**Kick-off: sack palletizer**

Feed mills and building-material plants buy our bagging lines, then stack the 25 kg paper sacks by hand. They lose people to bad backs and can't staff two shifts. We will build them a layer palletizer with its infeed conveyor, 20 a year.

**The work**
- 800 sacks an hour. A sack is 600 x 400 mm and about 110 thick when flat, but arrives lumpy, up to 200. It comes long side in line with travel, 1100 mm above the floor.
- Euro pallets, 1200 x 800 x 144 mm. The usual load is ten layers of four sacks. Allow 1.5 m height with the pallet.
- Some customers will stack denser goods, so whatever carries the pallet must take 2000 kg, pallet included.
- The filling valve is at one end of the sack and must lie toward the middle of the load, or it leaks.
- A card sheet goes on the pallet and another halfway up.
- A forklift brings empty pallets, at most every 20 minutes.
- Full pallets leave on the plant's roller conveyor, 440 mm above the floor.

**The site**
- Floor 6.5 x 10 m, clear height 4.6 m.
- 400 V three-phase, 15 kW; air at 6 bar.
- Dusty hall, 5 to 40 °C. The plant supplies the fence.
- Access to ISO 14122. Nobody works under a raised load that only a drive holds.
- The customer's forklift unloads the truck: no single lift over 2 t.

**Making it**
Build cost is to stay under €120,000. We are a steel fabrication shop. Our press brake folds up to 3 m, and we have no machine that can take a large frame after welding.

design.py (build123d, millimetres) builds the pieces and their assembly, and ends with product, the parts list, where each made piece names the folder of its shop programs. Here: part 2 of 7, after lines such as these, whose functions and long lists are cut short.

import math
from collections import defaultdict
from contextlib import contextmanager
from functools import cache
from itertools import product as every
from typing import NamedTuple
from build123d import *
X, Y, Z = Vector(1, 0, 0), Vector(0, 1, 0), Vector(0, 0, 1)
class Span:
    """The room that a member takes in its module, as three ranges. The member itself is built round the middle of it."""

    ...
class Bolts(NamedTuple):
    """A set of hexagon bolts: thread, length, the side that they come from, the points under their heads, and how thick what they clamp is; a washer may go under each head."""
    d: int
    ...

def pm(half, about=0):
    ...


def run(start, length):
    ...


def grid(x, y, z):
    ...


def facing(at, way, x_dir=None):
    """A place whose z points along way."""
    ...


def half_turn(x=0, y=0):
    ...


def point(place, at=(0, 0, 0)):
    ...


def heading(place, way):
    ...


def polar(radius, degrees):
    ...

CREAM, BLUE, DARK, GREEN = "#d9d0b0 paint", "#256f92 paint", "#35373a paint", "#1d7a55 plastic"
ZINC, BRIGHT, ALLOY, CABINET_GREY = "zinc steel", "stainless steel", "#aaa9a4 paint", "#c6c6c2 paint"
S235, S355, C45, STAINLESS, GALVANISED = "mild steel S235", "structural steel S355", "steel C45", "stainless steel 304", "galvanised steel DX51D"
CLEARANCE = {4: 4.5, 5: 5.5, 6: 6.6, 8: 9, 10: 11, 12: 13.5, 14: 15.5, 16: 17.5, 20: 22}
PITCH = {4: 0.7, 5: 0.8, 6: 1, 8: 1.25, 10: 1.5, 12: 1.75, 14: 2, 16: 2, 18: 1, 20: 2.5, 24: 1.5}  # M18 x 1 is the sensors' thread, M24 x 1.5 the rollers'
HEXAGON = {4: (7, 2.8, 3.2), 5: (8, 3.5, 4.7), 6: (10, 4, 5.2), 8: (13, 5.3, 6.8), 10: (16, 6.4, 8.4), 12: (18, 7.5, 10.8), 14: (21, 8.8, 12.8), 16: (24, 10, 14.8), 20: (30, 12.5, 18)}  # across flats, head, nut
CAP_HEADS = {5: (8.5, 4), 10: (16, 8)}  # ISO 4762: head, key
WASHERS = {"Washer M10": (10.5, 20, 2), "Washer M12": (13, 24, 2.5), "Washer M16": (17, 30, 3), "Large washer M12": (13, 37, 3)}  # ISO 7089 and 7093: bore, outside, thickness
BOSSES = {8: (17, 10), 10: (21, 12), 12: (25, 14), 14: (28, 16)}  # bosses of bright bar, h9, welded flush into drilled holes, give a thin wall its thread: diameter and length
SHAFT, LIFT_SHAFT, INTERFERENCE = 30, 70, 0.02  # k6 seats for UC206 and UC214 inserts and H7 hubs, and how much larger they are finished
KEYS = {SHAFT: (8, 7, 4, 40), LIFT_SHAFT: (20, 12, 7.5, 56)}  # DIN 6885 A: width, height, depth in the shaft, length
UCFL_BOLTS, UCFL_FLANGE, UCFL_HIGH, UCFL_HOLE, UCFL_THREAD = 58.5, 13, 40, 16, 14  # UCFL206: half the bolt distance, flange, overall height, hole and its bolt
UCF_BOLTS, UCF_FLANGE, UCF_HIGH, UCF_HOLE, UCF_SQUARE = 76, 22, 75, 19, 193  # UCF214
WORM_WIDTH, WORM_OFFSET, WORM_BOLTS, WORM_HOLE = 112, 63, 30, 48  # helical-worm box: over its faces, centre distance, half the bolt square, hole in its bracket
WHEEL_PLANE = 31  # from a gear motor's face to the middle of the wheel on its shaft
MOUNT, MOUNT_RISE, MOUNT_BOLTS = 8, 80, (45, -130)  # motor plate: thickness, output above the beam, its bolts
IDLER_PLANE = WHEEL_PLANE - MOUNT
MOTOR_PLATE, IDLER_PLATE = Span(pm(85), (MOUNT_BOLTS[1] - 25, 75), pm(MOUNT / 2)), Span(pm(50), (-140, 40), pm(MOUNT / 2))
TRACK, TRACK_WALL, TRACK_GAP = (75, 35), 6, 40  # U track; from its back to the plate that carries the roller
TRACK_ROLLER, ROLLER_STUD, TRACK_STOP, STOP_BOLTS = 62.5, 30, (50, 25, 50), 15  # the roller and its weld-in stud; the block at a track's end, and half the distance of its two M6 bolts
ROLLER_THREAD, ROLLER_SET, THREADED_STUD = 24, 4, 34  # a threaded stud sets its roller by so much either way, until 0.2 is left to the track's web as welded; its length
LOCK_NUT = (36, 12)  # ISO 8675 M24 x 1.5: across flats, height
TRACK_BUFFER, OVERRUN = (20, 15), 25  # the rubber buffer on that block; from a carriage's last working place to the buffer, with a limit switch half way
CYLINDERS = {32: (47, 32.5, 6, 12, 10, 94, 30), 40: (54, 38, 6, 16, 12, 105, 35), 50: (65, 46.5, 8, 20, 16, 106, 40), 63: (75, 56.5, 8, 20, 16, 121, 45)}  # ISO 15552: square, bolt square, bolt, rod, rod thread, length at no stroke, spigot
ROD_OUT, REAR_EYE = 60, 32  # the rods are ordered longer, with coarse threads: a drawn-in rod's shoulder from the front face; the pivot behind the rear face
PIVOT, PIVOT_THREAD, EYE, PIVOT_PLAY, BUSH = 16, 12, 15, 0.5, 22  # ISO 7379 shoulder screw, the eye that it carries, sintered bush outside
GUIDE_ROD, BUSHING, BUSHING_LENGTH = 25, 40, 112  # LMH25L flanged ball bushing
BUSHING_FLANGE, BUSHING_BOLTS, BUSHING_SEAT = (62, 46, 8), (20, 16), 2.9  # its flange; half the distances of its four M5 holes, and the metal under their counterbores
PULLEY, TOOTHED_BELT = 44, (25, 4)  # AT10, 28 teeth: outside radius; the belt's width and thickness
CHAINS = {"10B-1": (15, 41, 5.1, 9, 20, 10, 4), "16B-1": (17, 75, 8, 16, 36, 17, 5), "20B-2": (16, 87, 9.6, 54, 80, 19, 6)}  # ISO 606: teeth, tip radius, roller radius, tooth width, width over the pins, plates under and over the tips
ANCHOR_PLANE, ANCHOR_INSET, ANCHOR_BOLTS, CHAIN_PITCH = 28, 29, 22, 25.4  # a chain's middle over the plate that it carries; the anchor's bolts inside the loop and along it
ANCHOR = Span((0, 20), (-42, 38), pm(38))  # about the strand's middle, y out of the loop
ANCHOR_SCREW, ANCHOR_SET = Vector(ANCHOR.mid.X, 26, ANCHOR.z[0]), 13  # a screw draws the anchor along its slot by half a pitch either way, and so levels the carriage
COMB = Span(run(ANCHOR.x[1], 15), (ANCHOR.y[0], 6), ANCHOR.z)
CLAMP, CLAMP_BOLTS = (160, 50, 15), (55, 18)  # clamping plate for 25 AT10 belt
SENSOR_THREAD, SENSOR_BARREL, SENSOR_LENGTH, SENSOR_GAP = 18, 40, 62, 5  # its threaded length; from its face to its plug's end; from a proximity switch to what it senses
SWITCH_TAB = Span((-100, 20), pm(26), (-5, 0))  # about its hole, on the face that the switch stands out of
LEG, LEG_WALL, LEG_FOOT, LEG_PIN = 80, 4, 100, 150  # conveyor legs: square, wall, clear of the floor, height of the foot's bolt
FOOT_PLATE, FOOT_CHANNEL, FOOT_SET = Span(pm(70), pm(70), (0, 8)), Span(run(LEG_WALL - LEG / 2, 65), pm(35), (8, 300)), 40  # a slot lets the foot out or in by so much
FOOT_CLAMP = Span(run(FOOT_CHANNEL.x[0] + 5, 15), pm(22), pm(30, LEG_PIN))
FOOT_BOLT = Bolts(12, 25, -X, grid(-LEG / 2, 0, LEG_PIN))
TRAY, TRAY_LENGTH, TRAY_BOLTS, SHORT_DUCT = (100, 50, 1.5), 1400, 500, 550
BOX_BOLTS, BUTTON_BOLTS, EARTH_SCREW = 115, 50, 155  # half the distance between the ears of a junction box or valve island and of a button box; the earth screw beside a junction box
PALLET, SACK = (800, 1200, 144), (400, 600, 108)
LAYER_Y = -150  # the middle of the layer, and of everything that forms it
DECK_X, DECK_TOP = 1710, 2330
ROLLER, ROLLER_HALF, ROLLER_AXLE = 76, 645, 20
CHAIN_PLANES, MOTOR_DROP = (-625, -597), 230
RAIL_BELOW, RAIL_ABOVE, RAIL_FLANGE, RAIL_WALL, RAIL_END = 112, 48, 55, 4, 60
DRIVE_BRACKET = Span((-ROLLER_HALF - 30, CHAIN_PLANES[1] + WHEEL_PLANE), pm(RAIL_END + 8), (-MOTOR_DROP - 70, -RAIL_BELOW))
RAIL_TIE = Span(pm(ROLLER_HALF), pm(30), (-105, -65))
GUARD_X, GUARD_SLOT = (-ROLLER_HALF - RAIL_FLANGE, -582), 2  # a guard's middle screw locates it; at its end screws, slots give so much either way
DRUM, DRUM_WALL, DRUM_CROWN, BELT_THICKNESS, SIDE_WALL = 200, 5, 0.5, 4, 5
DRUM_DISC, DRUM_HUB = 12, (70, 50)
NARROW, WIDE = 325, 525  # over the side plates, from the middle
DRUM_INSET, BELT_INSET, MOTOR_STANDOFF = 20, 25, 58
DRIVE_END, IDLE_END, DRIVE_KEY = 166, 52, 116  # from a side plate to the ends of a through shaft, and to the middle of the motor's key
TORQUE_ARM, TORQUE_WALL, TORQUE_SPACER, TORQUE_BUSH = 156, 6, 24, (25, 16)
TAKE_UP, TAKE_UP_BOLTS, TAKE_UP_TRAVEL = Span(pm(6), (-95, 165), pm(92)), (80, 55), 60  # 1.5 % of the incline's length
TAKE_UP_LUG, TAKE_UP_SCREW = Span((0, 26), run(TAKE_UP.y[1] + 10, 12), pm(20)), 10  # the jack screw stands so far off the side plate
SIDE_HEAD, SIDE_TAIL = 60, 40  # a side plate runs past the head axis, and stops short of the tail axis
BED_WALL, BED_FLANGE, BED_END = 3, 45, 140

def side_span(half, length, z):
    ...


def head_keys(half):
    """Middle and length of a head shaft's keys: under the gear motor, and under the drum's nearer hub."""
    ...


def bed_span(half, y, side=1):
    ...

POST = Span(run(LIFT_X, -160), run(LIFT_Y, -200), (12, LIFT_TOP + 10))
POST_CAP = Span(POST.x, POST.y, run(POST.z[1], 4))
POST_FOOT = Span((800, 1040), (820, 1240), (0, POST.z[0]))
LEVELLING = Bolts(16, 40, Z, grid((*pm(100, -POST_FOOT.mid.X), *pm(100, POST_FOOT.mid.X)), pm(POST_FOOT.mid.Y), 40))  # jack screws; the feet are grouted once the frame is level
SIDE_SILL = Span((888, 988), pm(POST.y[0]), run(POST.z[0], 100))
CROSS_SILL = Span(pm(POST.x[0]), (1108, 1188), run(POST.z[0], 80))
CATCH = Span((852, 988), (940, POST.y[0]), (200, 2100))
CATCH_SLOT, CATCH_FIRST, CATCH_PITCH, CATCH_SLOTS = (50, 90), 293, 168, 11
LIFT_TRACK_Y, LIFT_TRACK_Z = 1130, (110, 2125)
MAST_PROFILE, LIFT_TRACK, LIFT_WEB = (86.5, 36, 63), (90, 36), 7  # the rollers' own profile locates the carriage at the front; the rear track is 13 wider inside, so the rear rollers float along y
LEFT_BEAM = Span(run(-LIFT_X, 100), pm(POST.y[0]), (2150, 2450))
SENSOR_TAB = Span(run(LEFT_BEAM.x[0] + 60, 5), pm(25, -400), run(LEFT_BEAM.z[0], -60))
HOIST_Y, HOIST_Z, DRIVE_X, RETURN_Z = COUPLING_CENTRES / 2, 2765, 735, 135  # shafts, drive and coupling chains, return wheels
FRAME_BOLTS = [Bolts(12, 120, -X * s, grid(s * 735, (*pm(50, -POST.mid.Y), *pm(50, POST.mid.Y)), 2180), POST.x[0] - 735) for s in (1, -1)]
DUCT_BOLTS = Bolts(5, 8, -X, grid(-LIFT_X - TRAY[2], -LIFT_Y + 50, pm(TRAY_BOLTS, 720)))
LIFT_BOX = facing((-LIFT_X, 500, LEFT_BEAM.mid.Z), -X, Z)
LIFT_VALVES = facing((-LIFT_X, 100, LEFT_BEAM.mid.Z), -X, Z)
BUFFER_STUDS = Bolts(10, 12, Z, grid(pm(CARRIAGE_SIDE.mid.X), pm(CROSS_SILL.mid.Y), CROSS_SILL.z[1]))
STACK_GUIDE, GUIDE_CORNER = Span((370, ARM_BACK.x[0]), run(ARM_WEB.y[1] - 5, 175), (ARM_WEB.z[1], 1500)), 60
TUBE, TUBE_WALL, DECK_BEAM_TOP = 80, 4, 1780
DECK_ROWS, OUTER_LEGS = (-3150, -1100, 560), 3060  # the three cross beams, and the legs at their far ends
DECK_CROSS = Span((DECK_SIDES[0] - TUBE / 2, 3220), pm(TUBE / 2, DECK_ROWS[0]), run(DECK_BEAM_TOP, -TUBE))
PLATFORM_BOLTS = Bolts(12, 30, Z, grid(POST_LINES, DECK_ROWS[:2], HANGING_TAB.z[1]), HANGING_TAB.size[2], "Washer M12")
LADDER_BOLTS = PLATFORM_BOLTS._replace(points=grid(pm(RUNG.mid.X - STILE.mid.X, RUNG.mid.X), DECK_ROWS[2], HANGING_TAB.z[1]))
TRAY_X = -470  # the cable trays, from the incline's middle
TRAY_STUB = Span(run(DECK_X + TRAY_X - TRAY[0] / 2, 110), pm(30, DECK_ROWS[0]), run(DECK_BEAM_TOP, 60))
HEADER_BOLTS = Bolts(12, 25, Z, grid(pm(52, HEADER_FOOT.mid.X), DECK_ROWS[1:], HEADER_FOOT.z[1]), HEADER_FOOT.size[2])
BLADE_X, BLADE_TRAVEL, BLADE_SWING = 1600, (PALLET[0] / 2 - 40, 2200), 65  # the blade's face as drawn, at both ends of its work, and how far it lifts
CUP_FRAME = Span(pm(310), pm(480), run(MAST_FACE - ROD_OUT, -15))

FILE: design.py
CUPS, CUP_DROP, CUP_STEM = (280, 450), 78, 34
SHEET_EYE = Vector(0, CUPS[1], CUP_FRAME.z[1])  # looks down: it stops the mast on the stack or the load, and finds the magazine empty

# ---------------------------------------------------------------- incline, about its head drum: y up the slope, z square to the belt
INCLINE_ANGLE, INCLINE_LENGTH = 18.5, 3950
INCLINE = Pos(DECK_X, -3351, 2238) * Rot(INCLINE_ANGLE, 0, 0)  # in line with the turner
INCLINE_SIDE = side_span(NARROW, INCLINE_LENGTH, (-85, 135))  # a flat plate with a welded flange, as it is longer than the brake
INCLINE_BED = bed_span(NARROW, (1 - INCLINE_LENGTH / 2, -BED_END))
BELT_TIE, INCLINE_TIES = Span(pm(NARROW - SIDE_WALL), pm(30), pm(20, -55)), (-300, -1150, -2000, -2850, -3700)
SIDE_FLANGE = Span(run(-NARROW, -40), (-3740, -2340), run(INCLINE_SIDE.z[1], -20))
INCLINE_LEGS = ((-695, 1870, (190, 1590)), (-2600, 1270, (150, 885)))  # the pivot up the slope, the leg's top, its two bars
LEG_PIVOT_Z, LEG_LOCK = 20, 70
LEG_PLATE = Span(run(NARROW, 5), pm(60), (-290, 60))  # about its pivot
LEG_BAR = Span(pm(LEG_PLATE.x[1]), pm(20), pm(40))
BUTTON_PAD = Span(pm(30, LEG_PLATE.x[1] + LEG / 2), run(LEG / 2, 8), pm(65, 1050))  # a stop button on each short leg, beside the flattener's intake
LEG_HOLES = [(s + dy, LEG_PIVOT_Z + dz) for s, _, _ in INCLINE_LEGS for dy, dz in ((0, 0), polar(LEG_LOCK, -90 - INCLINE_ANGLE))]
INCLINE_SACKS = (-3430, -2310, -1170, -130)
TRAY_Z, INCLINE_TRAYS = -75, (-1830, -3230)
TRAY_BRACKET = Span((TRAY_X - TRAY[0] / 2, -NARROW), pm(20), (TRAY_Z - 5, -30))
LINK_TRAY = Span(pm(TRAY[0] / 2, INCLINE.position.X + TRAY_X), (-4365, -3110), run(TRAY_STUB.z[1], TRAY[1]))
LINK_TRAY_BOLTS = Bolts(5, 8, Z, grid(LINK_TRAY.mid.X, (DECK_ROWS[0], point(INCLINE, (0, INCLINE_LEGS[0][0], LEG_PIVOT_Z)).Y), LINK_TRAY.z[0] + TRAY[2]))

# ---------------------------------------------------------------- flattener, in the incline's coordinates; as drawn its gap is 250, at the end of its swing 80
FLATTENER, FLATTENER_LENGTH, FLATTENER_SWING = Pos(0, -960, 458) * Rot(-1.5, 0, 0), 1760, 49.5
FLATTENER_SIDE = side_span(NARROW, FLATTENER_LENGTH, pm(95))
FLATTENER_BED = bed_span(NARROW, (BED_END - FLATTENER_LENGTH, -BED_END), -1)
LINK_FEET, LINK_FOOT_Z = (-1250, -2280), 215  # the lower pivots
LINK_TOP, LEVER_TOP, LINK_WIDTH = Vector(0, -112, 242), Vector(0, -115, 530), 90  # from a lower pivot
LINK_PAD = (50, 20)
LINK_FACE = NARROW + LINK_PAD[1]
LINK = Span(run(LINK_FACE + PIVOT_PLAY, EYE), pm(200), pm(600))  # link and lever are drawn about the lower pivot
LINK_BRIDGE = Span(run(LINK_FACE, -12), (LINK_FEET[1] - LINK_WIDTH / 2, LINK_FEET[0] + LINK_WIDTH / 2), (0, LINK_FOOT_Z + 30))
BRIDGE_SHIM = Span((NARROW, LINK_BRIDGE.x[0]), pm(35, LINK_FEET[0]), (5, 135))
LINK_BOLTS = [Bolts(12, 35, X * side, grid(side * LINK_FACE, LINK_FEET, (30, 114)), LINK_PAD[1]) for side in (1, -1)]
JACK_POST = Span(run(NARROW, 60), pm(30, -600), (-80, 660))
JACK_BEAM = Span(pm(NARROW), JACK_POST.y, (545, 605))
JACK_PIVOT, JACK_SCREW, JACK_REACH = Vector(0, JACK_POST.mid.Y, 715), 30, 1320  # the screw reaches so far from the pivot
JACK_CRADLE = Span(pm(75), (-100, -88), pm(60))  # about the jack's pivot, the screw toward -y
JACK_EAR = Span(run(55, EYE), (JACK_CRADLE.y[1], 28), pm(28))
JACK_LUG = Span(run(JACK_EAR.x[1] + PIVOT_PLAY, 12), pm(22, JACK_PIVOT.Y), (JACK_BEAM.z[1], JACK_PIVOT.Z + 22))
YOKE = Span(pm(LINK_FACE - 12), pm(30), pm(30))  # about its pivots
YOKE_END = Span(run(YOKE.x[1], 12), YOKE.y, YOKE.z)
YOKE_BOLTS = Bolts(8, 20, Y, grid(pm(38), YOKE.y[1] + 10, 0), 10)

DECK_SACKS = ((BLADE_X - SACK[0] / 2, LAYER_Y + SACK[1] / 2 - 10, 0), (DECK_X - 300, -1120, 90), (DECK_X - 400, -1700, 0), (DECK_X + 20, -1700, 0))  # x, y and how far each has been turned

# ---------------------------------------------------------------- cabinet
CABINET = Span((-2450, -1330), (810, 1188), (140, 1650))
DOOR = Span(CABINET.x, run(CABINET.y[1], 22), CABINET.z)
PLINTH = Span((CABINET.x[0] + 10, CABINET.x[1] - 10), (CABINET.y[0] + 10, CABINET.y[1] - 10), (0, CABINET.z[0]))
PLINTH_BOLTS = Bolts(12, 16, Z, grid(pm(510, CABINET.mid.X), pm(140, CABINET.mid.Y), CABINET.z[0] + 2))
BACKPLATE = Span(pm(500, CABINET.mid.X), run(CABINET.y[0] + 22, 4), pm(680, CABINET.mid.Z))
BACKPLATE_BOLTS = Bolts(10, 16, Y, grid(pm(470, CABINET.mid.X), BACKPLATE.y[1], pm(650, CABINET.mid.Z)), washer="Washer M10")
BACKPLATE_HOLE = 13  # wide, to take up what the enclosure's bosses stray by
SMALL_MOTORS = ("turner", "top belt", "deck rollers", "pusher", "incline belt", "flattening belt", "gap", "rear press", "front press", "traverse", "pallet rollers", "forks", "lift rollers")
INVERTERS = dict(zip(SMALL_MOTORS, ((x, z) for z in (1100, 780) for x in range(-400, 201, 100))))
GEAR = {"hoist inverter": (380, 950), "controller": (-250, 1420), "power supply": (50, 1420), "safety relay": (200, 1420), "breakers": (-200, 450), "isolator": (250, 450)}  # from the backplate's middle, and height
GEAR_EARS = defaultdict(lambda: 68, {"inverter": 108, "hoist inverter": 178})
DOOR_GEAR = {"operator panel": (-180, 1400, 95, 24), "stop button": (60, 1400, BUTTON_BOLTS, 24), "isolator handle": (*GEAR["isolator"], BUTTON_BOLTS, 12), "filter fan": (-300, 400, 115, 176), "outlet filter": (330, 1400, 115, 176)}  # as above, then the ears and the hole behind
DUCT_X, DUCTS, REAR_DUCT_Y = -1100, (-590, 812), 1330
CABLE_OPENING = (435, 90)  # half its sizes, in the cabinet's floor
MAINS, HOIST_LEAD, LEAD, FEED, TRUNK, STOP_LEAD, SIGNAL, ENERGY_CHAIN = 20, 16, 12, 10, 12, 8, 6, 44  # diameters
AIR_MAIN, PLATE_HOSE, HOSE = 22, 16, 10  # bores of 16, 11 and 8; a hose to a cylinder is a twin hose with the reed switches' lead
LANE = 13  # between cables that lie side by side
PLINTH_LANE, DUCT_LANE, DECK_LANE = 78, 26, 1802  # the height of a bundle's middle in the plinth, in a duct, and on the deck's cross beams
FRONT_WAY = [(-1080, 976, PLINTH_LANE), (-1080, 840, PLINTH_LANE), (-1080, 680, DUCT_LANE)]  # motor leads, from the plinth into the duct that runs forward
OVER_BUNDLES = [(-1290, 932, PLINTH_LANE), (-1290, 932, 170)]  # control cables that cross the motor leads beside the plinth


def on_backplate(x, z):
    return facing((CABINET.mid.X + x, BACKPLATE.y[1], z), Y)


def on_door(x, z):
    return facing((CABINET.mid.X + x, DOOR.y[1], z), Y)


DOOR_BOSSES = [point(on_door(x, z), Y * y) - DOOR.mid for x, z, ears, _ in DOOR_GEAR.values() for y in pm(ears)]


# ================================================================ features
ACROSS = (Plane.YZ, Plane.XZ, Plane.XY)
ON_FLOOR = (Align.CENTER, Align.CENTER, Align.MIN)


def outline_of(corners):
    """A sketch through corners (u, v), or (u, v, radius)."""
    with BuildSketch() as sketch:
        Polygon(*(c[:2] for c in corners), align=None)
        for u, v, *radius in corners:
            if radius and radius[0]:
                fillet(sketch.vertices().sort_by_distance((u, v, 0))[0], radius[0])
    return sketch.sketch


def rectangle(u, v, radius=0):
    return [(u[0], v[0], radius), (u[1], v[0], radius), (u[1], v[1], radius), (u[0], v[1], radius)]


def sides_of(span, axis):
    return [r for k, r in enumerate(span.ranges) if k != axis]


def prism(span, axis, corners, mode=Mode.ADD):
    """An outline in the module's two other coordinates, drawn through the span along this axis."""
    u, v = (sum(r) / 2 for r in sides_of(span, axis))
    extrude(ACROSS[axis] * outline_of([(c[0] - u, c[1] - v, *c[2:]) for c in corners]), span.size[axis] / 2, both=True, mode=mode)


def thin_axis(span):
    return span.size.index(min(span.size))


def plate(span, corners=None, radius=0):
    prism(span, thin_axis(span), corners or rectangle(*sides_of(span, thin_axis(span)), radius))


def window(span, corners):
    prism(span, thin_axis(span), corners, Mode.SUBTRACT)


def hollow_section(span, wall, axis=None):
    """Cold-formed hollow section, EN 10219."""
    axis = span.size.index(max(span.size)) if axis is None else axis
    u, v = sides_of(span, axis)
    prism(span, axis, rectangle(u, v, 2 * wall))
    prism(span, axis, rectangle((u[0] + wall, u[1] - wall), (v[0] + wall, v[1] - wall), wall), Mode.SUBTRACT)


def folded(span, axis, wall, path, radius=None):
    """Sheet folded at right angles along this axis. path is the outer face, with the metal on its left; the inner radius is one wall unless it is given."""
    radius = radius or wall
    ways = [(Vector(b) - Vector(a)).normalized() for a, b in zip(path, path[1:])]
    outer, inner = [], []
    for k, corner in enumerate(path):
        before, after = ways[max(k - 1, 0)], ways[min(k, len(ways) - 1)]
        turn = round(before.cross(after).Z)
        inside = Vector(corner) + Z.cross(before + after if turn else before) * wall
        outer.append((*corner, {0: 0, 1: radius + wall, -1: radius}[turn]))
        inner.append((inside.X, inside.Y, {0: 0, 1: radius, -1: radius + wall}[turn]))
    prism(span, axis, outer + inner[::-1])


def channel(span, axis, wall, opens):
    """A folded channel that fills the span; opens is 0, 1, 2 or 3 quarter turns from the section's first axis."""
    corners = [c[:2] for c in rectangle(*sides_of(span, axis))]
    folded(span, axis, wall, [corners[(opens + 2 + k) % 4] for k in range(4)])


def block(x, y, z, radius=0, mode=Mode.ADD):
    extrude(Plane.XY.offset(z[0]) * outline_of(rectangle(x, y, radius)), z[1] - z[0], dir=Z, mode=mode)


def rod(at, way, d, length, mode=Mode.ADD):
    with Locations(facing(at, way)):
        Cylinder(d / 2, length, align=ON_FLOOR, mode=mode)


def disc(d, z0, z1, mode=Mode.ADD):
    rod((0, 0, z0), Z, d, z1 - z0, mode)


def bore(at, way, d, depth):
    rod(at, way, d, depth, Mode.SUBTRACT)


def holes(span, d, *centres):
    """Holes through a plate, at centres in the module's two other coordinates."""
    axis = thin_axis(span)
    u, v = (sum(r) / 2 for r in sides_of(span, axis))
    with Locations(*((ACROSS[axis].location * Pos(a - u, b - v)) for a, b in centres)):
        Cylinder(d / 2, span.size[axis], mode=Mode.SUBTRACT)


def slot(span, width, start, end):
    axis = thin_axis(span)
    middle = (Vector(start) + Vector(end)) / 2 - Vector(*(sum(r) / 2 for r in sides_of(span, axis)))
    way = Vector(end) - Vector(start)
    with BuildSketch() as sketch:
        with Locations(middle):
            SlotCenterToCenter(way.length, width, rotation=math.degrees(math.atan2(way.Y, way.X)))
    extrude(ACROSS[axis] * sketch.sketch, span.size[axis] / 2, both=True, mode=Mode.SUBTRACT)


def bolt_holes(span, sets, size):
    for bolts in sets:
        for at in bolts.points:
            tip = at - bolts.way * bolts.length
            if all(min(a, b) <= high and max(a, b) >= low for a, b, (low, high) in zip(at, tip, span.ranges)):
                bore(at - span.mid, -bolts.way, size(bolts.d), bolts.length + 5 * PITCH[bolts.d])


def tapped(span, *sets):
    bolt_holes(span, sets, lambda d: d)


def cleared(span, *sets):
    bolt_holes(span, sets, CLEARANCE.get)


def boss_holes(span, *sets):
    bolt_holes(span, sets, lambda d: BOSSES[d][0])


def weld_boss(d):
    disc(BOSSES[d][0], -BOSSES[d][1], 0)
    disc(d, -BOSSES[d][1], 0, Mode.SUBTRACT)


def turned(corners, axis=Axis.Z):
    """A body of revolution: corners are (radius, z), or (x, radius) about X."""
    revolve(Plane.XZ * outline_of(corners), axis)


def slot_sketch(length, width, at=(0, 0)):
    with BuildSketch() as sketch:
        with Locations(at):
            SlotOverall(length, width)
    return sketch.sketch


def hexagon(flats, height):
    """A hexagon on z = 0 with both ends chamfered."""
    corner = flats / math.sqrt(3)
    cone = (corner - flats / 2) * 0.8
    turned([(0, 0), (flats / 2, 0), (corner, cone), (corner, height - cone), (flats / 2, height), (0, height)])
    extrude(outline_of([polar(corner, 60 * k) for k in range(6)]), height, mode=Mode.INTERSECT)


def shank(d, top, length):
    turned([(0, top), (d / 2, top), (d / 2, top - length + 0.6), (d / 2 - 0.6, top - length), (0, top - length)])


def keyed_bore(d, z0, z1):
    """H7 bore with its DIN 6885 keyway toward +x."""
    width, height, depth, _ = KEYS[d]
    disc(d, z0, z1, Mode.SUBTRACT)
    block((0, d / 2 - depth + height + 0.3), pm(width / 2), (z0, z1), mode=Mode.SUBTRACT)


def keyed_hub(d, hub, z0, z1, screw_z):
    """A wheel's hub, tapped for a set screw a quarter turn from the keyway."""
    disc(hub, z0, z1)
    keyed_bore(d, z0, z1)
    bore((0, 0, screw_z), Y, 8, hub / 2)


def keyed_shaft(d, z0, z1, middle, key=None):
    """A bought drive's output shaft, with its key toward +x."""
    width, height, depth, length = KEYS[d]
    disc(d + INTERFERENCE, z0, z1)
    block((0, d / 2 - depth + height), pm(width / 2), pm((key or length) / 2, middle))


def keyways(d, keys):
    width, _, depth, _ = KEYS[d]
    for middle, length in keys:
        extrude(Plane.XY.offset(d / 2 - depth) * slot_sketch(length, width, (middle, 0)), depth + 1, mode=Mode.SUBTRACT)


def stub_axle(d, journal, collar, keys=()):
    """Along +X from the shoulder: a collar (diameter, length) that is welded in, a journal with a lead-in, and keyways (middle, length) on top."""
    seat = (d + INTERFERENCE) / 2
    turned([(-collar[1], 0), (-collar[1], collar[0] / 2), (0, collar[0] / 2), (0, seat), (journal - 1, seat), (journal, seat - 1), (journal, 0)], Axis.X)
    keyways(d, keys)


def through_shaft(d, x, keys=()):
    """A ground bar along X, with keyways (middle, length) on top."""
    rod((x[0], 0, 0), X, d + INTERFERENCE, x[1] - x[0])
    keyways(d, keys)


def teeth(chain, z=0):
    count, tip, roller, width, *_ = CHAINS[chain]
    with BuildSketch() as sketch:
        Circle(tip)
        with PolarLocations(tip - 0.6 * roller, count):
            Circle(roller, mode=Mode.SUBTRACT)
    extrude(Plane.XY.offset(z) * sketch.sketch, width / 2, both=True)


def loop(centres, inner, outer, width, mode=Mode.ADD):
    """An endless band round two equal wheels, the first at the origin and the second along +x."""
    with BuildSketch() as sketch:
        with Locations((centres / 2, 0)):
            SlotCenterToCenter(centres, 2 * outer)
            SlotCenterToCenter(centres, 2 * inner, mode=Mode.SUBTRACT)
    extrude(sketch.sketch, width / 2, both=True, mode=mode)


def roller_chain(chain, centres):
    """The links, closed by a connecting link, are drawn as one band that straddles the teeth"""
    _, tip, _, tooth, width, under, over = CHAINS[chain]
    loop(centres, tip - under, tip + over, width)
    loop(centres, tip - under - 1, tip + 0.05, tooth + 0.4, Mode.SUBTRACT)


def motor_frame(place, d, length, box):
    """A finned three-phase motor along the place's z from its flange, with the fan cowl at the end and the terminal box toward the place's x."""
    along, out = heading(place, Z), heading(place, X)
    finned = [polar(d / 2 - 7 * (k % 4 > 1), 360 * k / 64) for k in range(64)]
    rod(place.position, along, d, 14)
    extrude(Plane(place) * outline_of(finned), 0.64 * length, dir=along)
    revolve(Plane(place.position, x_dir=out, z_dir=out.cross(along)) * outline_of([(0, 0.6 * length), (d / 2 + 3, 0.6 * length), (d / 2 + 3, length, 16), (0, length)]), Axis(place.position, along))
    bore(point(place, (0, 0, length - 2)), along, 0.65 * d, 2)
    extrude(Plane(point(place, (d / 2 - 12, 0, 20 + box / 2)), x_dir=along, z_dir=out) * outline_of(rectangle(pm(box / 2), pm(box / 2), 10)), 0.6 * box, dir=out)
    rod(point(place, (d / 2 + 29, 0, 20)), -along, 22, 15)


def worm_drive(motor=230, bore_d=45):
    """Gearbox and motor: the face on z = 0 with four M8 holes, the output along z, the motor along +x."""
    block(pm(72), (-72, 102), (6 - WORM_WIDTH, -6), 22)
    disc(110, -WORM_WIDTH, 0)
    disc(86, -WORM_WIDTH, 3 - WORM_WIDTH, Mode.SUBTRACT)
    worm = Vector(0, WORM_OFFSET, -WORM_WIDTH / 2)
    rod(worm - X * 80, X, 72, 190)
    rod(worm + X * 106, X, 120, 14)
    motor_frame(facing(worm + X * 120, X, -Z), 140, motor, 88)
    disc(bore_d, -WORM_WIDTH, 0, Mode.SUBTRACT)
    for at in grid(pm(WORM_BOLTS), pm(WORM_BOLTS), 0):
        bore(at, -Z, 8, 18)


def cylinder_barrel(size, stroke, pivoted=False):
    """ISO 15552 barrel: the front face on z = 0, the rod toward +z."""
    square, pattern, bolt, rod_d, _, base, spigot = CYLINDERS[size]
    length = base + stroke
    for cap in ((-32, 0), (-length, 32 - length)):
        block(pm(square / 2), pm(square / 2), cap, 6)
    block(pm(square / 2 - 2), pm(square / 2 - 2), (-length, 0), 14)
    disc(spigot, 0, 20)
    disc(size, 32 - length, -32, Mode.SUBTRACT)
    disc(rod_d, -33, 20, Mode.SUBTRACT)
    if pivoted:
        block(pm(14), pm(EYE / 2), (-length - REAR_EYE, -length))
        eye(-length - REAR_EYE)
    else:
        for at in grid(pm(pattern / 2), pm(pattern / 2), 0):
            bore(at, -Z, bolt, 20)


def piston_rod(size, stroke, end="thread"):
    """Piston and rod, from the rod's shoulder or eye."""
    _, _, _, rod_d, thread, _, _ = CYLINDERS[size]
    back = -ROD_OUT - stroke - 34
    disc(rod_d, back, -38 if end == "eye" else 0)
    disc(size - 0.2, back - 20, back)
    if end == "eye":
        disc(14, -38, -16)
        eye(0)
    elif end == "thread":
        disc(thread, 0, 2 * thread + 2)


def eye(z):
    rod((0, -EYE / 2, z), Y, 36, EYE)
    bore((0, -EYE / 2, z), Y, PIVOT, EYE)


def flange_holes(span, centre, half, bolt, middle):
    """The holes in a bracket for a gear motor's or a cylinder's face."""
    holes(span, middle, centre)
    holes(span, CLEARANCE[bolt], *every(pm(half, centre[0]), pm(half, centre[1])))


def cylinder_holes(span, centre, size):
    flange_holes(span, centre, CYLINDERS[size][1] / 2, CYLINDERS[size][2], CYLINDERS[size][6] + 1)


def track(length, outside=TRACK, inside=TRACK[0] - 2 * TRACK_WALL, web=TRACK_WALL):
    """Hot-rolled U track along z, its back on y = 0, open toward +y."""
    extrude(outline_of(rectangle(pm(outside[0] / 2), (0, outside[1]))), length / 2, both=True)
    block(pm(inside / 2), (web, outside[1]), pm(length / 2), mode=Mode.SUBTRACT)


def stop_reach(rollers):
    """From a track's middle to its stops; rollers: the first and the last place that a roller takes in it."""
    return (rollers[1] - rollers[0] + TRACK_ROLLER + TRACK_STOP[2]) / 2 + TRACK_BUFFER[1]


def stopped_track(rollers):
    track(2 * stop_reach(rollers) + TRACK_STOP[2] - 6)
    for at in grid(pm(STOP_BOLTS), 0, pm(stop_reach(rollers))):
        bore(at, Y, 6, TRACK_WALL)


def combined_roller(shoulder=0):
    """A roller without its stud, over the plate on z = 0 that carries it. Its ring turns on needles and comes off the stud for service; it is drawn as one piece"""
    tip = TRACK_GAP - TRACK_WALL - 0.2
    disc(42, shoulder, 10)
    turned([(0, 10), (TRACK_ROLLER / 2, 10, 2), (TRACK_ROLLER / 2, 31, 3), (12, 31), (12, tip), (0, tip)])


def stud_holes(span, *centres):
    holes(span, ROLLER_STUD + 0.4, *centres)


def roller_stations(rollers):
    count, pitch = rollers
    return [pitch * ((count - 1) / 2 - k) for k in range(count)]


def rail_span(rollers, above=RAIL_ABOVE):
    return Span(run(-ROLLER_HALF, -RAIL_FLANGE), pm(roller_stations(rollers)[0] + RAIL_END), (-RAIL_BELOW, above))


def guard_span(rollers):
    return Span(GUARD_X, rail_span(rollers).y, run(RAIL_ABOVE, 3))


def axle_bolts(rollers, side=-1):
    return Bolts(10, 20, X * side, grid(side * (ROLLER_HALF + RAIL_WALL), roller_stations(rollers), 0))


def guard_bolts(rollers):
    return Bolts(4, 8, Z, grid(-ROLLER_HALF - 38, (*pm(roller_stations(rollers)[0] - 60), 0), RAIL_ABOVE + 3))


def conveyor_rail(rollers):
    channel(rail_span(rollers), 1, RAIL_WALL, 2)
    cleared(rail_span(rollers), axle_bolts(rollers))
    tapped(rail_span(rollers), guard_bolts(rollers))


def chain_guard(rollers):
    plate(guard_span(rollers), radius=5)
    *ends, middle = guard_bolts(rollers).points
    holes(guard_span(rollers), CLEARANCE[4], (middle.X, middle.Y))
    for at in ends:
        slot(guard_span(rollers), CLEARANCE[4], *((at.X, y) for y in pm(GUARD_SLOT, at.Y)))


def belt_side(span, length, corners=None):
    """A belt conveyor's side plate: open for the head shaft, with holes for the bosses of its bearing, the torque arm and the take-up plate."""
    plate(span, corners, 10)
    window(span, [(-25, -25, 20), (SIDE_HEAD, -25), (SIDE_HEAD, 25), (-25, 25, 20)])
    holes(span, BOSSES[UCFL_THREAD][0], *((0, z) for z in pm(UCFL_BOLTS)))
    holes(span, BOSSES[12][0], (-TORQUE_ARM, 0), *((TAKE_UP_BOLTS[0] - length, z) for z in pm(TAKE_UP_BOLTS[1])))


def crowned_drum(half):
    """A bought drum along X: straight in its middle third and tapered to both ends, which centres the belt. Its lagging is drawn with the shell"""
    end, outer, hub = half - DRUM_INSET, DRUM / 2, DRUM_HUB[0] / 2
    inner = outer - DRUM_WALL
    turned([(-end, inner), (-end, outer - DRUM_CROWN), (-end / 3, outer), (end / 3, outer), (end, outer - DRUM_CROWN), (end, inner)], Axis.X)
    width, height, depth, _ = KEYS[SHAFT]
    for side in (-1, 1):
        rod((side * (end - 6), 0, 0), -X * side, 2 * inner, DRUM_DISC)
        rod((side * end, 0, 0), -X * side, 2 * hub, DRUM_HUB[1])
    bore((-end, 0, 0), X, SHAFT, 2 * end)
    block(run(-end, DRUM_HUB[1]), pm(width / 2), (0, SHAFT / 2 - depth + height + 0.3), mode=Mode.SUBTRACT)


def head_shaft(half):
    through_shaft(SHAFT, (-half - DRIVE_END, half + IDLE_END), head_keys(half))


def bearing_seat(span, y, take_up=0):
    """The holes for a hoist bearing in a plate; those of the rear shaft are slots."""
    for d, (u, z) in ((90, (y, HOIST_Z)), *((CLEARANCE[16], at) for at in every(pm(UCF_BOLTS, y), pm(UCF_BOLTS, HOIST_Z)))):
        if take_up:
            slot(span, d, (u, z), (u + take_up, z))
        else:
            holes(span, d, (u, z))


def anchor_block(end):
    """The block under a chain's comb, with the slot for the chain; end is the way along z from which its levelling screw comes."""
    prism(ANCHOR, 2, rectangle(ANCHOR.x, ANCHOR.y))
    prism(ANCHOR, 2, rectangle((ANCHOR_PLANE - CHAINS["16B-1"][4] / 2 - 0.5, ANCHOR.x[1]), pm(sum(CHAINS["16B-1"][5:]) / 2 + 0.5)), Mode.SUBTRACT)
    holes(ANCHOR, CLEARANCE[12], *((-ANCHOR_INSET, z) for z in pm(ANCHOR_BOLTS)))
    bore(Vector(ANCHOR_SCREW.X, ANCHOR_SCREW.Y, end * ANCHOR.z[1]) - ANCHOR.mid, -Z * end, 10, 50)


def stack_guide(top):
    """An angle, with the outer corner cut off at its top (1) or, for the one that is turned over, at its bottom (-1)."""
    (x0, x1), (y0, y1), _ = STACK_GUIDE.ranges
    folded(STACK_GUIDE, 2, 5, [(x0, y0), (x1, y0), (x1, y1)])
    end = STACK_GUIDE.z[top > 0]
    prism(STACK_GUIDE, 1, [(x0, end), (x0 + GUIDE_CORNER, end), (x0, end - top * GUIDE_CORNER)][::-top], Mode.SUBTRACT)


def cross_beam(row):
    span = Span(DECK_CROSS.x, pm(TUBE / 2, row), DECK_CROSS.z)
    hollow_section(span, 5)
    boss_holes(span, PLATFORM_BOLTS, HEADER_BOLTS, LADDER_BOLTS)


def sensor_barrel():
    """From its face on z = 0 back to its plug. Its two lock nuts are drawn as a collar and a tapped hole"""
    disc(SENSOR_THREAD, -SENSOR_BARREL, 0)
    disc(24, -SENSOR_BARREL - 4, -SENSOR_BARREL)
    disc(12, -SENSOR_LENGTH, -SENSOR_BARREL)


def socket(flats, top, depth):
    extrude(Plane.XY.offset(top - depth) * outline_of([polar(flats / math.sqrt(3), 60 * k) for k in range(6)]), depth, mode=Mode.SUBTRACT)


def bushing_holes(at, along):
    """Diameters and centres of the holes for a ball bushing whose flange lies along the first (0) or second (1) coordinate."""
    half = BUSHING_BOLTS[::1 - 2 * along]
    return [(BUSHING + 0.4, at), *((5, centre) for centre in every(pm(half[0], at[0]), pm(half[1], at[1])))]


def duct(length):
    """A folded cable duct, open toward +z, with two holes for its fixing."""
    span = Span(pm(TRAY[0] / 2), pm(length / 2), (0, TRAY[1]))
    channel(span, 1, TRAY[2], 1)
    cleared(span, tray_bolts(grid(0, pm(length / 2 - TRAY_LENGTH / 2 + TRAY_BOLTS), TRAY[2])))


def flat_belt(half, length):
    loop(length, DRUM / 2, DRUM / 2 + BELT_THICKNESS, 2 * (half - BELT_INSET))


def leg_tube(top):
    span = Span(pm(LEG / 2), pm(LEG / 2), (LEG_FOOT, top))
    hollow_section(span, LEG_WALL)
    cleared(span, FOOT_BOLT)


def eared_box(x, y, depth, ears, bolt=5):
    """A bought housing on z = 0 with a fixing ear at each end along y."""
    block(pm(x / 2), pm(y / 2), (0, depth), 6)
    block(pm(12), pm(ears + 10), (0, 4), 4)
    for at in grid(0, pm(ears), 0):
        bore(at, Z, CLEARANCE[bolt], 4)


def ear_bolts(face, ears=BOX_BOLTS, d=5):
    return Bolts(d, 2 * d, heading(face, Z), [point(face, at) for at in grid(0, pm(ears), 4)])


def earth_screw(face):
    return Bolts(5, 8, heading(face, Z), [point(face, Y * EARTH_SCREW)])


def tray_bolts(points, way=Z):
    return Bolts(5, 8, way, points)


def link_outline(*centres):
    """A flat bar of the link's width with round ends, through these centres."""
    with BuildSketch() as sketch:
        for a, b in zip(centres, centres[1:]):
            with Locations(((a.Y + b.Y) / 2, (a.Z + b.Z) / 2)):
                SlotCenterToCenter((b - a).length, LINK_WIDTH, rotation=math.degrees(math.atan2(b.Z - a.Z, b.Y - a.Y)))
    extrude(Plane.YZ * sketch.sketch, EYE / 2, both=True)


def louvred_box():
    eared_box(204, 204, 26, DOOR_GEAR["filter fan"][2])
    for y in range(-75, 76, 25):
        block(pm(85), pm(7, y), (12, 26), mode=Mode.SUBTRACT)


# ================================================================ pieces
PIECES = {}


def name_of(make):
    return make.__name__.removeprefix("make_").replace("_", " ").capitalize()


def made(finish, material=S235, **words):
    def listed(make):
        PIECES[name_of(make)] = {"folder": make.__name__.removeprefix("make_"), "material": material, "finish": finish, **words}
        return cache(make)
    return listed


def bought(name, finish=ZINC, kg=None, material="steel", **words):
    def listed(make):
        PIECES[name_of(make)] = {"bought": name, "finish": finish, "material": material, **({"grams": round(1000 * kg)} if kg else {}), **words}
        return cache(make)
    return listed


def thread(d, start, end, male=False):
    return {"male": male, "d": d, "pitch": PITCH[d], "from": list(start), "to": list(end)}


def face_threads(half, d, depth):
    return [thread(d, at, at - Z * depth) for at in grid(pm(half), pm(half), 0)]


def cylinder_threads(size):
    return face_threads(CYLINDERS[size][1] / 2, CYLINDERS[size][2], 20)


def rod_thread(size):
    return [thread(CYLINDERS[size][4], (0, 0, 0), (0, 0, 2 * CYLINDERS[size][4] + 2), male=True)]


def hub_thread(d, hub, z):
    return [thread(8, (0, hub / 2, z), (0, d / 2, z))]


WORM_THREADS = face_threads(WORM_BOLTS, 8, 18)
SENSOR_THREADS = [thread(SENSOR_THREAD, (0, 0, 0), (0, 0, -SENSOR_BARREL), male=True)]


@cache
def make_bolt(d, length):
    with BuildPart() as piece:
        hexagon(*HEXAGON[d][:2])
        shank(d, 0, length)
    return piece.part


@cache
def make_nut(d):
    with BuildPart() as piece:
        hexagon(HEXAGON[d][0], HEXAGON[d][2])
        disc(d, 0, HEXAGON[d][2], Mode.SUBTRACT)
    return piece.part

@cache
def make_cap_screw(d, length):
    with BuildPart() as piece:
        turned([(0, 0), (CAP_HEADS[d][0] / 2, 0), (CAP_HEADS[d][0] / 2, 0.9 * d), (0.45 * CAP_HEADS[d][0], d), (0, d)])
        socket(CAP_HEADS[d][1], d, 0.55 * d)
        shank(d, 0, length)
    return piece.part


@cache
def make_washer(name):
    with BuildPart() as piece:
        hole, outside, thick = WASHERS[name]
        disc(outside, 0, thick)
        disc(hole, 0, thick, Mode.SUBTRACT)
    return piece.part


@bought("flange ball bearing unit UCFL206", "#2c3136 paint", 0.7, "cast iron")
def make_flange_bearing():
    with BuildPart() as piece:
        extrude(outline_of([(-86, 0, 14), (0, -46, 38), (86, 0, 14), (0, 46, 38)]), UCFL_FLANGE)
        turned([(0, 0), (38, 0), (38, 30, 5), (0, 30)])
        disc(45, 0, 30, Mode.SUBTRACT)
        for at in grid(pm(UCFL_BOLTS), 0, 0):
            bore(at, Z, UCFL_HOLE, UCFL_FLANGE)
    return piece.part


@bought("flange ball bearing unit UCFL206", BRIGHT)
def make_bearing_insert():
    with BuildPart() as piece:
        disc(44.9, 2, UCFL_HIGH)
        disc(SHAFT, 0, UCFL_HIGH, Mode.SUBTRACT)
    return piece.part


@bought("parallel key DIN 6885 A 8x7x40", BRIGHT)
def make_key():
    with BuildPart() as piece:
        extrude(slot_sketch(KEYS[SHAFT][3], KEYS[SHAFT][0]), KEYS[SHAFT][1])
    return piece.part


@bought("combined track roller 62.5 with weld-in stud 30 and adjustable axial roller", BRIGHT)
def make_track_roller():
    with BuildPart() as piece:
        combined_roller()
        disc(ROLLER_STUD, -10, 0)
    return piece.part


@bought("combined track roller 62.5 with threaded stud M24 x 1.5 and hexagon socket", BRIGHT, threads=[thread(ROLLER_THREAD, (0, 0, ROLLER_SET), (0, 0, ROLLER_SET - THREADED_STUD), male=True)])
def make_threaded_roller():
    with BuildPart() as piece:
        combined_roller(ROLLER_SET)
        shank(ROLLER_THREAD, ROLLER_SET, THREADED_STUD)
        socket(10, ROLLER_SET - THREADED_STUD + 8, 8)
    return piece.part


@bought("thin hexagon nut ISO 8675 M24 x 1.5", threads=[thread(ROLLER_THREAD, (0, 0, 0), (0, 0, LOCK_NUT[1]))])
def make_roller_lock_nut():
    with BuildPart() as piece:
        hexagon(*LOCK_NUT)
        disc(ROLLER_THREAD, 0, LOCK_NUT[1], Mode.SUBTRACT)
    return piece.part


@made(ZINC)
def make_track_stop():
    with BuildPart() as piece:
        block(pm(TRACK_STOP[0] / 2), (0, TRACK_STOP[1]), pm(TRACK_STOP[2] / 2))
        for x in pm(STOP_BOLTS):
            bore((x, 0, 0), Y, CLEARANCE[6], TRACK_STOP[1])
        bore((0, TRACK_STOP[1] / 2, TRACK_STOP[2] / 2), -Z, 6, 16)
    return piece.part


@bought("rubber buffer 20 x 15 with M6 stud", "black rubber", 0.012, "rubber", threads=[thread(6, (0, 0, 0), (0, 0, -10), male=True)])
def make_track_buffer():
    with BuildPart() as piece:
        shank(6, 0, 10)
        turned([(0, 0), (TRACK_BUFFER[0] / 2, 0), (TRACK_BUFFER[0] / 2, TRACK_BUFFER[1], 2), (0, TRACK_BUFFER[1])])
    return piece.part


@bought("shoulder screw ISO 7379 16x16 M12 with locking patch", "blackened steel", threads=[thread(PIVOT_THREAD, (0, 0, 0), (0, 0, -18), male=True)])
def make_shoulder_screw():
    with BuildPart() as piece:
        shank(PIVOT_THREAD, 0, 18)
        disc(PIVOT - 0.05, 0, EYE + 2 * PIVOT_PLAY)
        disc(24, 16, 27)
        socket(8, 27, 6)
    return piece.part


@bought("ISO4026 M8x10")
def make_set_screw():
    with BuildPart() as piece:
        shank(8, 0, 10)
    return piece.part


@bought("sintered bronze bush 16x22x15", "bronze", material="sintered bronze")
def make_pivot_bush():
    with BuildPart() as piece:
        disc(BUSH + 0.05, *pm(EYE / 2))
        disc(PIVOT, *pm(EYE / 2), Mode.SUBTRACT)
    return piece.part


@bought("flanged linear ball bushing LMH25L", BRIGHT)
def make_ball_bushing():  # its flange lies on z = 0, and its body goes through the plate
    with BuildPart() as piece:
        over, flats, thick = BUSHING_FLANGE
        disc(over, 0, thick)
        block(pm(over / 2), pm(flats / 2), (0, thick), mode=Mode.INTERSECT)
        disc(BUSHING, thick - BUSHING_LENGTH, 0)
        disc(GUIDE_ROD + 0.04, thick - BUSHING_LENGTH, thick, Mode.SUBTRACT)
        for at in grid(pm(BUSHING_BOLTS[0]), pm(BUSHING_BOLTS[1]), 0):
            bore(at, Z, CLEARANCE[5], thick)
            bore(at + Z * BUSHING_SEAT, Z, 9, thick)
    return piece.part


@bought("toothed pulley AT10, 28 teeth, bore 30 H7 keyed", "aluminium", material="aluminium", threads=hub_thread(SHAFT, 55, 22))
def make_toothed_pulley():  # its teeth are drawn as a drum
    with BuildPart() as piece:
        disc(2 * PULLEY, *pm(15))
        for z in (-15, 13.5):
            disc(2 * PULLEY + 10, z, z + 1.5)
        keyed_hub(SHAFT, 55, -15, 29, 22)
    return piece.part


@bought("idler pulley 88 with ball bearings and M20 stud", "aluminium", material="aluminium")
def make_idler_pulley():
    with BuildPart() as piece:
        disc(2 * PULLEY, *pm(15, IDLER_PLANE))
        for z in (IDLER_PLANE - 15, IDLER_PLANE + 13.5):
            disc(2 * PULLEY + 10, z, z + 1.5)
        disc(25, *pm(15, IDLER_PLANE), Mode.SUBTRACT)
    return piece.part


@bought("idler pulley 88 with ball bearings and M20 stud", threads=[thread(20, (0, 0, 0), (0, 0, -34), male=True)])
def make_idler_pulley_stud():
    with BuildPart() as piece:
        shank(20, 0, 34)
        disc(36, 0, 7.5)
        disc(24.9, 0, 39)
        disc(36, 38.5, 43)
    return piece.part


@bought("idler sprocket 16B-1, 17 teeth, with ball bearings and M20 stud", "blackened steel")
def make_idler_sprocket():
    with BuildPart() as piece:
        teeth("16B-1", IDLER_PLANE)
        disc(70, *pm(15, IDLER_PLANE))
        disc(25, *pm(15, IDLER_PLANE), Mode.SUBTRACT)
    return piece.part


@bought("idler sprocket 16B-1, 17 teeth, with ball bearings and M20 stud", threads=[thread(20, (0, 0, 0), (0, 0, -34), male=True)])
def make_idler_sprocket_stud():
    with BuildPart() as piece:
        shank(20, 0, 34)
        disc(36, 0, 7.5)
        disc(24.9, 0, 39)
        disc(36, 38.5, 43)
    return piece.part


@made(ZINC)
def make_chain_anchor():
    with BuildPart() as piece:
        anchor_block(-1)
    return piece.part


@made(ZINC)
def make_left_chain_anchor():
    with BuildPart() as piece:
        anchor_block(1)
    return piece.part


@made(ZINC, S355)
def make_chain_comb():
    with BuildPart() as piece:
        plate(COMB)
        for k in range(4):
            slot(COMB, 2 * CHAINS["16B-1"][2] + 0.2, (0, (k - 1.5) * CHAIN_PITCH), (10, (k - 1.5) * CHAIN_PITCH))
        holes(COMB, 12, *((-ANCHOR_INSET, z) for z in pm(ANCHOR_BOLTS)))
    return piece.part


@bought("clamping plate for toothed belt 25 AT10, 160 x 50 x 15", "aluminium", material="aluminium")
def make_belt_clamp():  # its teeth hold both ends of the belt; they are drawn as one groove
    with BuildPart() as piece:
        block(pm(CLAMP[0] / 2), pm(CLAMP[1] / 2), (0, CLAMP[2]))
        block(pm(CLAMP[0] / 2), pm(TOOTHED_BELT[0] / 2 + 0.5), (0, TOOTHED_BELT[1]), mode=Mode.SUBTRACT)
        for at in grid(pm(CLAMP_BOLTS[0]), pm(CLAMP_BOLTS[1]), 0):
            bore(at, Z, CLEARANCE[8], CLAMP[2])
    return piece.part


@made(CREAM)
def make_motor_plate():  # the slots set a toothed belt's tension
    with BuildPart() as piece:
        plate(MOTOR_PLATE, radius=15)
        flange_holes(MOTOR_PLATE, (0, 0), WORM_BOLTS, 8, WORM_HOLE)
        for x in pm(MOUNT_BOLTS[0]):
            slot(MOTOR_PLATE, CLEARANCE[12], (x - 8, MOUNT_BOLTS[1]), (x + 8, MOUNT_BOLTS[1]))
    return piece.part


@made(CREAM)
def make_idler_plate():  # the slot sets the wheel in line, or a chain's tension
    with BuildPart() as piece:
        plate(IDLER_PLATE, radius=10)
        slot(IDLER_PLATE, CLEARANCE[20], (0, -12), (0, 12))
    return piece.part


@made(ZINC)
def make_foot_plate():  # two floor anchors
    with BuildPart() as piece:
        plate(FOOT_PLATE, radius=8)
        holes(FOOT_PLATE, CLEARANCE[12], (-52, -52), (52, 52))
    return piece.part


@made(ZINC)
def make_foot_channel():
    with BuildPart() as piece:
        channel(FOOT_CHANNEL, 2, 5, 0)
        slot(FOOT_CHANNEL, CLEARANCE[12], (0, LEG_PIN - FOOT_SET), (0, LEG_PIN + FOOT_SET))
    return piece.part


@made(ZINC)
def make_foot_clamp():  # the bolt draws it against the foot's web, and the web against the leg
    with BuildPart() as piece:
        plate(FOOT_CLAMP, radius=4)
        tapped(FOOT_CLAMP, FOOT_BOLT)
    return piece.part


@made(CREAM)
def make_small_boss():
    with BuildPart() as piece:
        weld_boss(8)
    return piece.part


@made(CREAM)
def make_middle_boss():
    with BuildPart() as piece:
        weld_boss(10)
    return piece.part


@made(CREAM)
def make_large_boss():
    with BuildPart() as piece:
        weld_boss(12)
    return piece.part


@made(CREAM)
def make_bearing_boss():
    with BuildPart() as piece:
        weld_boss(UCFL_THREAD)
    return piece.part


@made(CREAM)
def make_switch_tab():
    with BuildPart() as piece:
        (x0, x1), (y0, y1), _ = SWITCH_TAB.ranges
        plate(SWITCH_TAB, [(x0, y0), (x1, -x1, 5), (x1, x1, 5), (x0, y1)])
        holes(SWITCH_TAB, SENSOR_THREAD, (0, 0))
    return piece.part


@made(CREAM)
def make_tube_cap():
    with BuildPart() as piece:
        plate(Span(pm(LEG / 2), pm(LEG / 2), (0, 3)), radius=2 * LEG_WALL)
    return piece.part


@made(ZINC, GALVANISED)
def make_cable_tray():
    with BuildPart() as piece:
        duct(TRAY_LENGTH)
    return piece.part


@bought("junction box 150 x 200 x 80, IP65, with a 24 V fieldbus input module and keyed plugs", CABINET_GREY, 1.6)
def make_junction_box():
    with BuildPart() as piece:
        eared_box(150, 200, 80, BOX_BOLTS)
        block(pm(66), pm(91), (80, 84), 6)
    return piece.part


@bought("valve island, 24 V, 2000 Nl/min, with filter regulator and dump valve, G1/2 inlet", "aluminium", 2.4, "aluminium")
def make_valve_island():
    with BuildPart() as piece:
        eared_box(70, 200, 40, BOX_BOLTS)
        for y in range(-75, 76, 30):
            block(pm(32), pm(12, y), (40, 75), 2)
    return piece.part


@bought("photocell M18, 24 V, PNP, with M12 plug", "nickel", 0.06, "brass", threads=SENSOR_THREADS)
def make_photocell():
    with BuildPart() as piece:
        sensor_barrel()
    return piece.part


@bought("inductive proximity switch M18, range 8, 24 V, PNP, with M12 plug", "nickel", 0.06, "brass", threads=SENSOR_THREADS)
def make_proximity_switch():
    with BuildPart() as piece:
        sensor_barrel()
    return piece.part


@bought("emergency stop button in its box, two channels", "#c0281e plastic", 0.25, "ABS")
def make_stop_button():
    with BuildPart() as piece:
        eared_box(72, 72, 58, BUTTON_BOLTS)
        disc(24, 58, 72)
        turned([(0, 72), (20, 72), (20, 84, 7), (0, 84)])
    return piece.part


@bought("paper sack, filled, 25 kg", "#efe9df paint", 25, "paper", prop=True)
def make_sack():
    with BuildPart() as piece:
        Box(SACK[0] - 4, SACK[1] - 4, SACK[2], align=ON_FLOOR)
        fillet(piece.edges(), 38)
    return piece.part


@bought("Euro pallet EN 13698-1", "#a8703f paint", 22, "pine", prop=True)
def make_pallet():
    with BuildPart() as piece:
        boards = [pm(50, -350), pm(72.5), pm(50, 350)]
        for x in boards:
            block(x, pm(PALLET[1] / 2), (0, 22))
        for y in (pm(72.5, -527.5), pm(72.5), pm(72.5, 527.5)):
            block(pm(PALLET[0] / 2), y, (100, 122))
            for x in boards:
                block(x, y, (22, 100))
        for x in (pm(72.5, -327.5), pm(50, -164), pm(72.5), pm(50, 164), pm(72.5, 327.5)):
            block(x, pm(PALLET[1] / 2), (122, PALLET[2]))
    return piece.part


@bought("conveyor roller 76 x 1290 with two 10B-1 sprockets and ball bearings", BRIGHT)
def make_roller_shell():
    with BuildPart() as piece:
        disc(ROLLER, GUARD_X[1] + 2, ROLLER_HALF - 5)
        disc(ROLLER - 6, GUARD_X[1] + 22, ROLLER_HALF - 25, Mode.SUBTRACT)
        disc(50, 5 - ROLLER_HALF, GUARD_X[1] + 2)
        for plane in CHAIN_PLANES:
            teeth("10B-1", plane)
        disc(ROLLER_AXLE + 0.1, *pm(ROLLER_HALF), Mode.SUBTRACT)
    return piece.part


@bought("conveyor roller 76 x 1290 with two 10B-1 sprockets and ball bearings", threads=[thread(10, (0, 0, s * ROLLER_HALF), (0, 0, s * (ROLLER_HALF - 22))) for s in (-1, 1)])
def make_roller_axle():
    with BuildPart() as piece:
        disc(ROLLER_AXLE, *pm(ROLLER_HALF))
        for side in (-1, 1):
            bore(Z * side * ROLLER_HALF, -Z * side, 10, 22)
    return piece.part


@bought("roller chain 10B-1, 44 links with connecting link", "blackened steel", 0.65)
def make_roller_chain():
    with BuildPart() as piece:
        roller_chain("10B-1", MOTOR_DROP)
    return piece.part


@bought("sprocket 10B-1, 15 teeth, bore 30 H7 keyed", "blackened steel", threads=hub_thread(SHAFT, 50, 13))
def make_roller_sprocket():
    with BuildPart() as piece:
        teeth("10B-1")
        keyed_hub(SHAFT, 50, -15, 20, 13)
    return piece.part


@bought("helical-worm gear motor 0.75 kW 400 V with brake, 30:1, box rated 170 Nm", ALLOY, 17, "aluminium", threads=WORM_THREADS)
def make_roller_motor():
    with BuildPart() as piece:
        worm_drive()
    return piece.part


@bought("helical-worm gear motor 0.75 kW 400 V with brake, 30:1, box rated 170 Nm", BRIGHT)
def make_roller_motor_shaft():
    with BuildPart() as piece:
        disc(44.9, -WORM_WIDTH, 0)
        keyed_shaft(SHAFT, 0, 60, WHEEL_PLANE + 2)
    return piece.part


@made(CREAM)
def make_drive_bracket():
    with BuildPart() as piece:
        channel(DRIVE_BRACKET, 2, 5, 2)
        bore(Vector(DRIVE_BRACKET.x[1], 0, -MOTOR_DROP) - DRIVE_BRACKET.mid, -X, WORM_HOLE, 5)
        cleared(DRIVE_BRACKET, Bolts(8, 20, -X, grid(DRIVE_BRACKET.x[1] - 5, pm(WORM_BOLTS), pm(WORM_BOLTS, -MOTOR_DROP))))
    return piece.part


@made(CREAM)
def make_rail_tie():
    with BuildPart() as piece:
        hollow_section(RAIL_TIE, 3)
    return piece.part


@bought("helical-worm gear motor 0.75 kW 400 V with brake, 25:1, box rated 170 Nm, hollow shaft 30", ALLOY, 17, "aluminium", threads=WORM_THREADS)
def make_belt_motor():
    with BuildPart() as piece:
        worm_drive()
    return piece.part


@bought("helical-worm gear motor 0.75 kW 400 V with brake, 25:1, box rated 170 Nm, hollow shaft 30", BRIGHT)
def make_belt_motor_sleeve():
    with BuildPart() as piece:
        disc(44.9, -WORM_WIDTH, 0)
        keyed_bore(SHAFT, -WORM_WIDTH, 0)
    return piece.part


@bought("helical-worm gear motor 1.5 kW 400 V with brake, 25:1, box rated 280 Nm, hollow shaft 30", ALLOY, 22, "aluminium", threads=WORM_THREADS)
def make_incline_motor():
    with BuildPart() as piece:
        worm_drive(260)
    return piece.part


@bought("helical-worm gear motor 1.5 kW 400 V with brake, 25:1, box rated 280 Nm, hollow shaft 30", BRIGHT)
def make_incline_motor_sleeve():
    with BuildPart() as piece:
        disc(44.9, -WORM_WIDTH, 0)
        keyed_bore(SHAFT, -WORM_WIDTH, 0)
    return piece.part


@made("#202022 paint")
def make_torque_arm():
    with BuildPart() as piece:
        span = Span((-60, TORQUE_ARM + 22), pm(58), pm(TORQUE_WALL / 2))
        plate(span, [(-60, -58, 30), (50, -58, 30), (TORQUE_ARM + 22, -20, 15), (TORQUE_ARM + 22, 20, 15), (50, 58, 30), (-60, 58, 30)])
        flange_holes(span, (0, 0), WORM_BOLTS, 8, WORM_HOLE)
        holes(span, TORQUE_BUSH[0], (TORQUE_ARM, 0))
    return piece.part


@bought("rubber-bonded bush 12 x 25 x 16 with steel sleeves", "blackened steel", 0.03)
def make_torque_bush():  # lets the gear motor follow its shaft
    with BuildPart() as piece:
        disc(TORQUE_BUSH[0] + 0.05, *pm(TORQUE_BUSH[1] / 2 - 1))
        disc(18, *pm(TORQUE_BUSH[1] / 2))
        disc(12.2, *pm(TORQUE_BUSH[1] / 2), Mode.SUBTRACT)
    return piece.part


@made(ZINC)
def make_torque_spacer():
    with BuildPart() as piece:
        disc(TORQUE_SPACER, 0, MOTOR_STANDOFF - (TORQUE_WALL + TORQUE_BUSH[1]) / 2)
        disc(CLEARANCE[12], 0, MOTOR_STANDOFF, Mode.SUBTRACT)
    return piece.part


@made(BRIGHT, C45)
def make_narrow_head_shaft():
    with BuildPart() as piece:
        head_shaft(NARROW)
    return piece.part


@made(BRIGHT, C45)
def make_narrow_tail_shaft():
    with BuildPart() as piece:
        through_shaft(SHAFT, pm(NARROW + IDLE_END))
    return piece.part


@bought("conveyor drum 200 x 610, crowned and lagged, with hubs 30 H7, keyway and grub screws", DARK)
def make_narrow_drum():
    with BuildPart() as piece:
        crowned_drum(NARROW)
    return piece.part


@made(ZINC)
def make_take_up_plate():
    with BuildPart() as piece:
        plate(TAKE_UP, [(TAKE_UP.y[0], TAKE_UP.z[0], 90), (TAKE_UP.y[1], TAKE_UP.z[0], 5), (TAKE_UP.y[1], TAKE_UP.z[1], 5), (TAKE_UP.y[0], TAKE_UP.z[1], 90)])
        holes(TAKE_UP, 50, (0, 0))
        holes(TAKE_UP, UCFL_THREAD, *((0, z) for z in pm(UCFL_BOLTS)))
        for z in pm(TAKE_UP_BOLTS[1]):
            slot(TAKE_UP, CLEARANCE[12], (TAKE_UP_BOLTS[0] - 8, z), (TAKE_UP_BOLTS[0] + TAKE_UP_TRAVEL, z))
    return piece.part


@made(CREAM)
def make_take_up_lug():
    with BuildPart() as piece:
        plate(TAKE_UP_LUG)
        holes(TAKE_UP_LUG, 10, (TAKE_UP_SCREW, 0))
    return piece.part


@made(CREAM)
def make_lift_post():
    with BuildPart() as piece:
        hollow_section(POST, 6)
        boss_holes(POST, FRAME_BOLTS[0])
    return piece.part


@made(CREAM)
def make_duct_post():  # the post that carries the cable duct
    with BuildPart() as piece:
        hollow_section(POST, 6)
        boss_holes(POST, FRAME_BOLTS[0])
        tapped(POST, tray_bolts([point(half_turn(), at) for at in DUCT_BOLTS.points], X))
    return piece.part


@made(CREAM)
def make_post_cap():
    with BuildPart() as piece:
        plate(POST_CAP, radius=12)
    return piece.part


@made(CREAM)
def make_post_foot():  # floor anchors
    with BuildPart() as piece:
        plate(POST_FOOT, radius=10)
        holes(POST_FOOT, CLEARANCE[16], *every(pm(100, POST_FOOT.mid.X), pm(190, POST_FOOT.mid.Y)))
        tapped(POST_FOOT, LEVELLING)
    return piece.part


@made(CREAM)
def make_side_sill():
    with BuildPart() as piece:
        hollow_section(SIDE_SILL, 4)
    return piece.part


@made(CREAM)
def make_cross_sill():
    with BuildPart() as piece:
        hollow_section(CROSS_SILL, 4)
        boss_holes(CROSS_SILL, BUFFER_STUDS)
    return piece.part


@made(CREAM)
def make_catch_channel():  # the ladder of slots that the catch pins drop into
    with BuildPart() as piece:
        channel(CATCH, 2, 5, 1)
        for k in range(CATCH_SLOTS):
            prism(CATCH, 1, rectangle(pm(CATCH_SLOT[0] / 2, CATCH.mid.X), pm(CATCH_SLOT[1] / 2, CATCH_FIRST + k * CATCH_PITCH), 3), Mode.SUBTRACT)
    return piece.part


@bought("mast profile 86.5 x 36 for 62.5 combined rollers, S450, 10.5 kg/m, cut to 2015", "#6b645c paint")
def make_mast_profile():
    with BuildPart() as piece:
        track(LIFT_TRACK_Z[1] - LIFT_TRACK_Z[0], MAST_PROFILE[:2], MAST_PROFILE[2], LIFT_WEB)
    return piece.part


@made("#6b645c paint", S355)
def make_lift_track():
    with BuildPart() as piece:
        track(LIFT_TRACK_Z[1] - LIFT_TRACK_Z[0], LIFT_TRACK, LIFT_TRACK[0] - 2 * LIFT_WEB, LIFT_WEB)
    return piece.part


@made(CREAM)
def make_left_beam():
    with BuildPart() as piece:
        hollow_section(LEFT_BEAM, 5)
        tapped(LEFT_BEAM, ear_bolts(LIFT_BOX), earth_screw(LIFT_BOX), ear_bolts(LIFT_VALVES))
    return piece.part


@made(CREAM)
def make_sensor_tab():
    with BuildPart() as piece:
        plate(SENSOR_TAB)
        holes(SENSOR_TAB, SENSOR_THREAD, (SENSOR_TAB.mid.Y, SENSOR_TAB.mid.Z))
    return piece.part
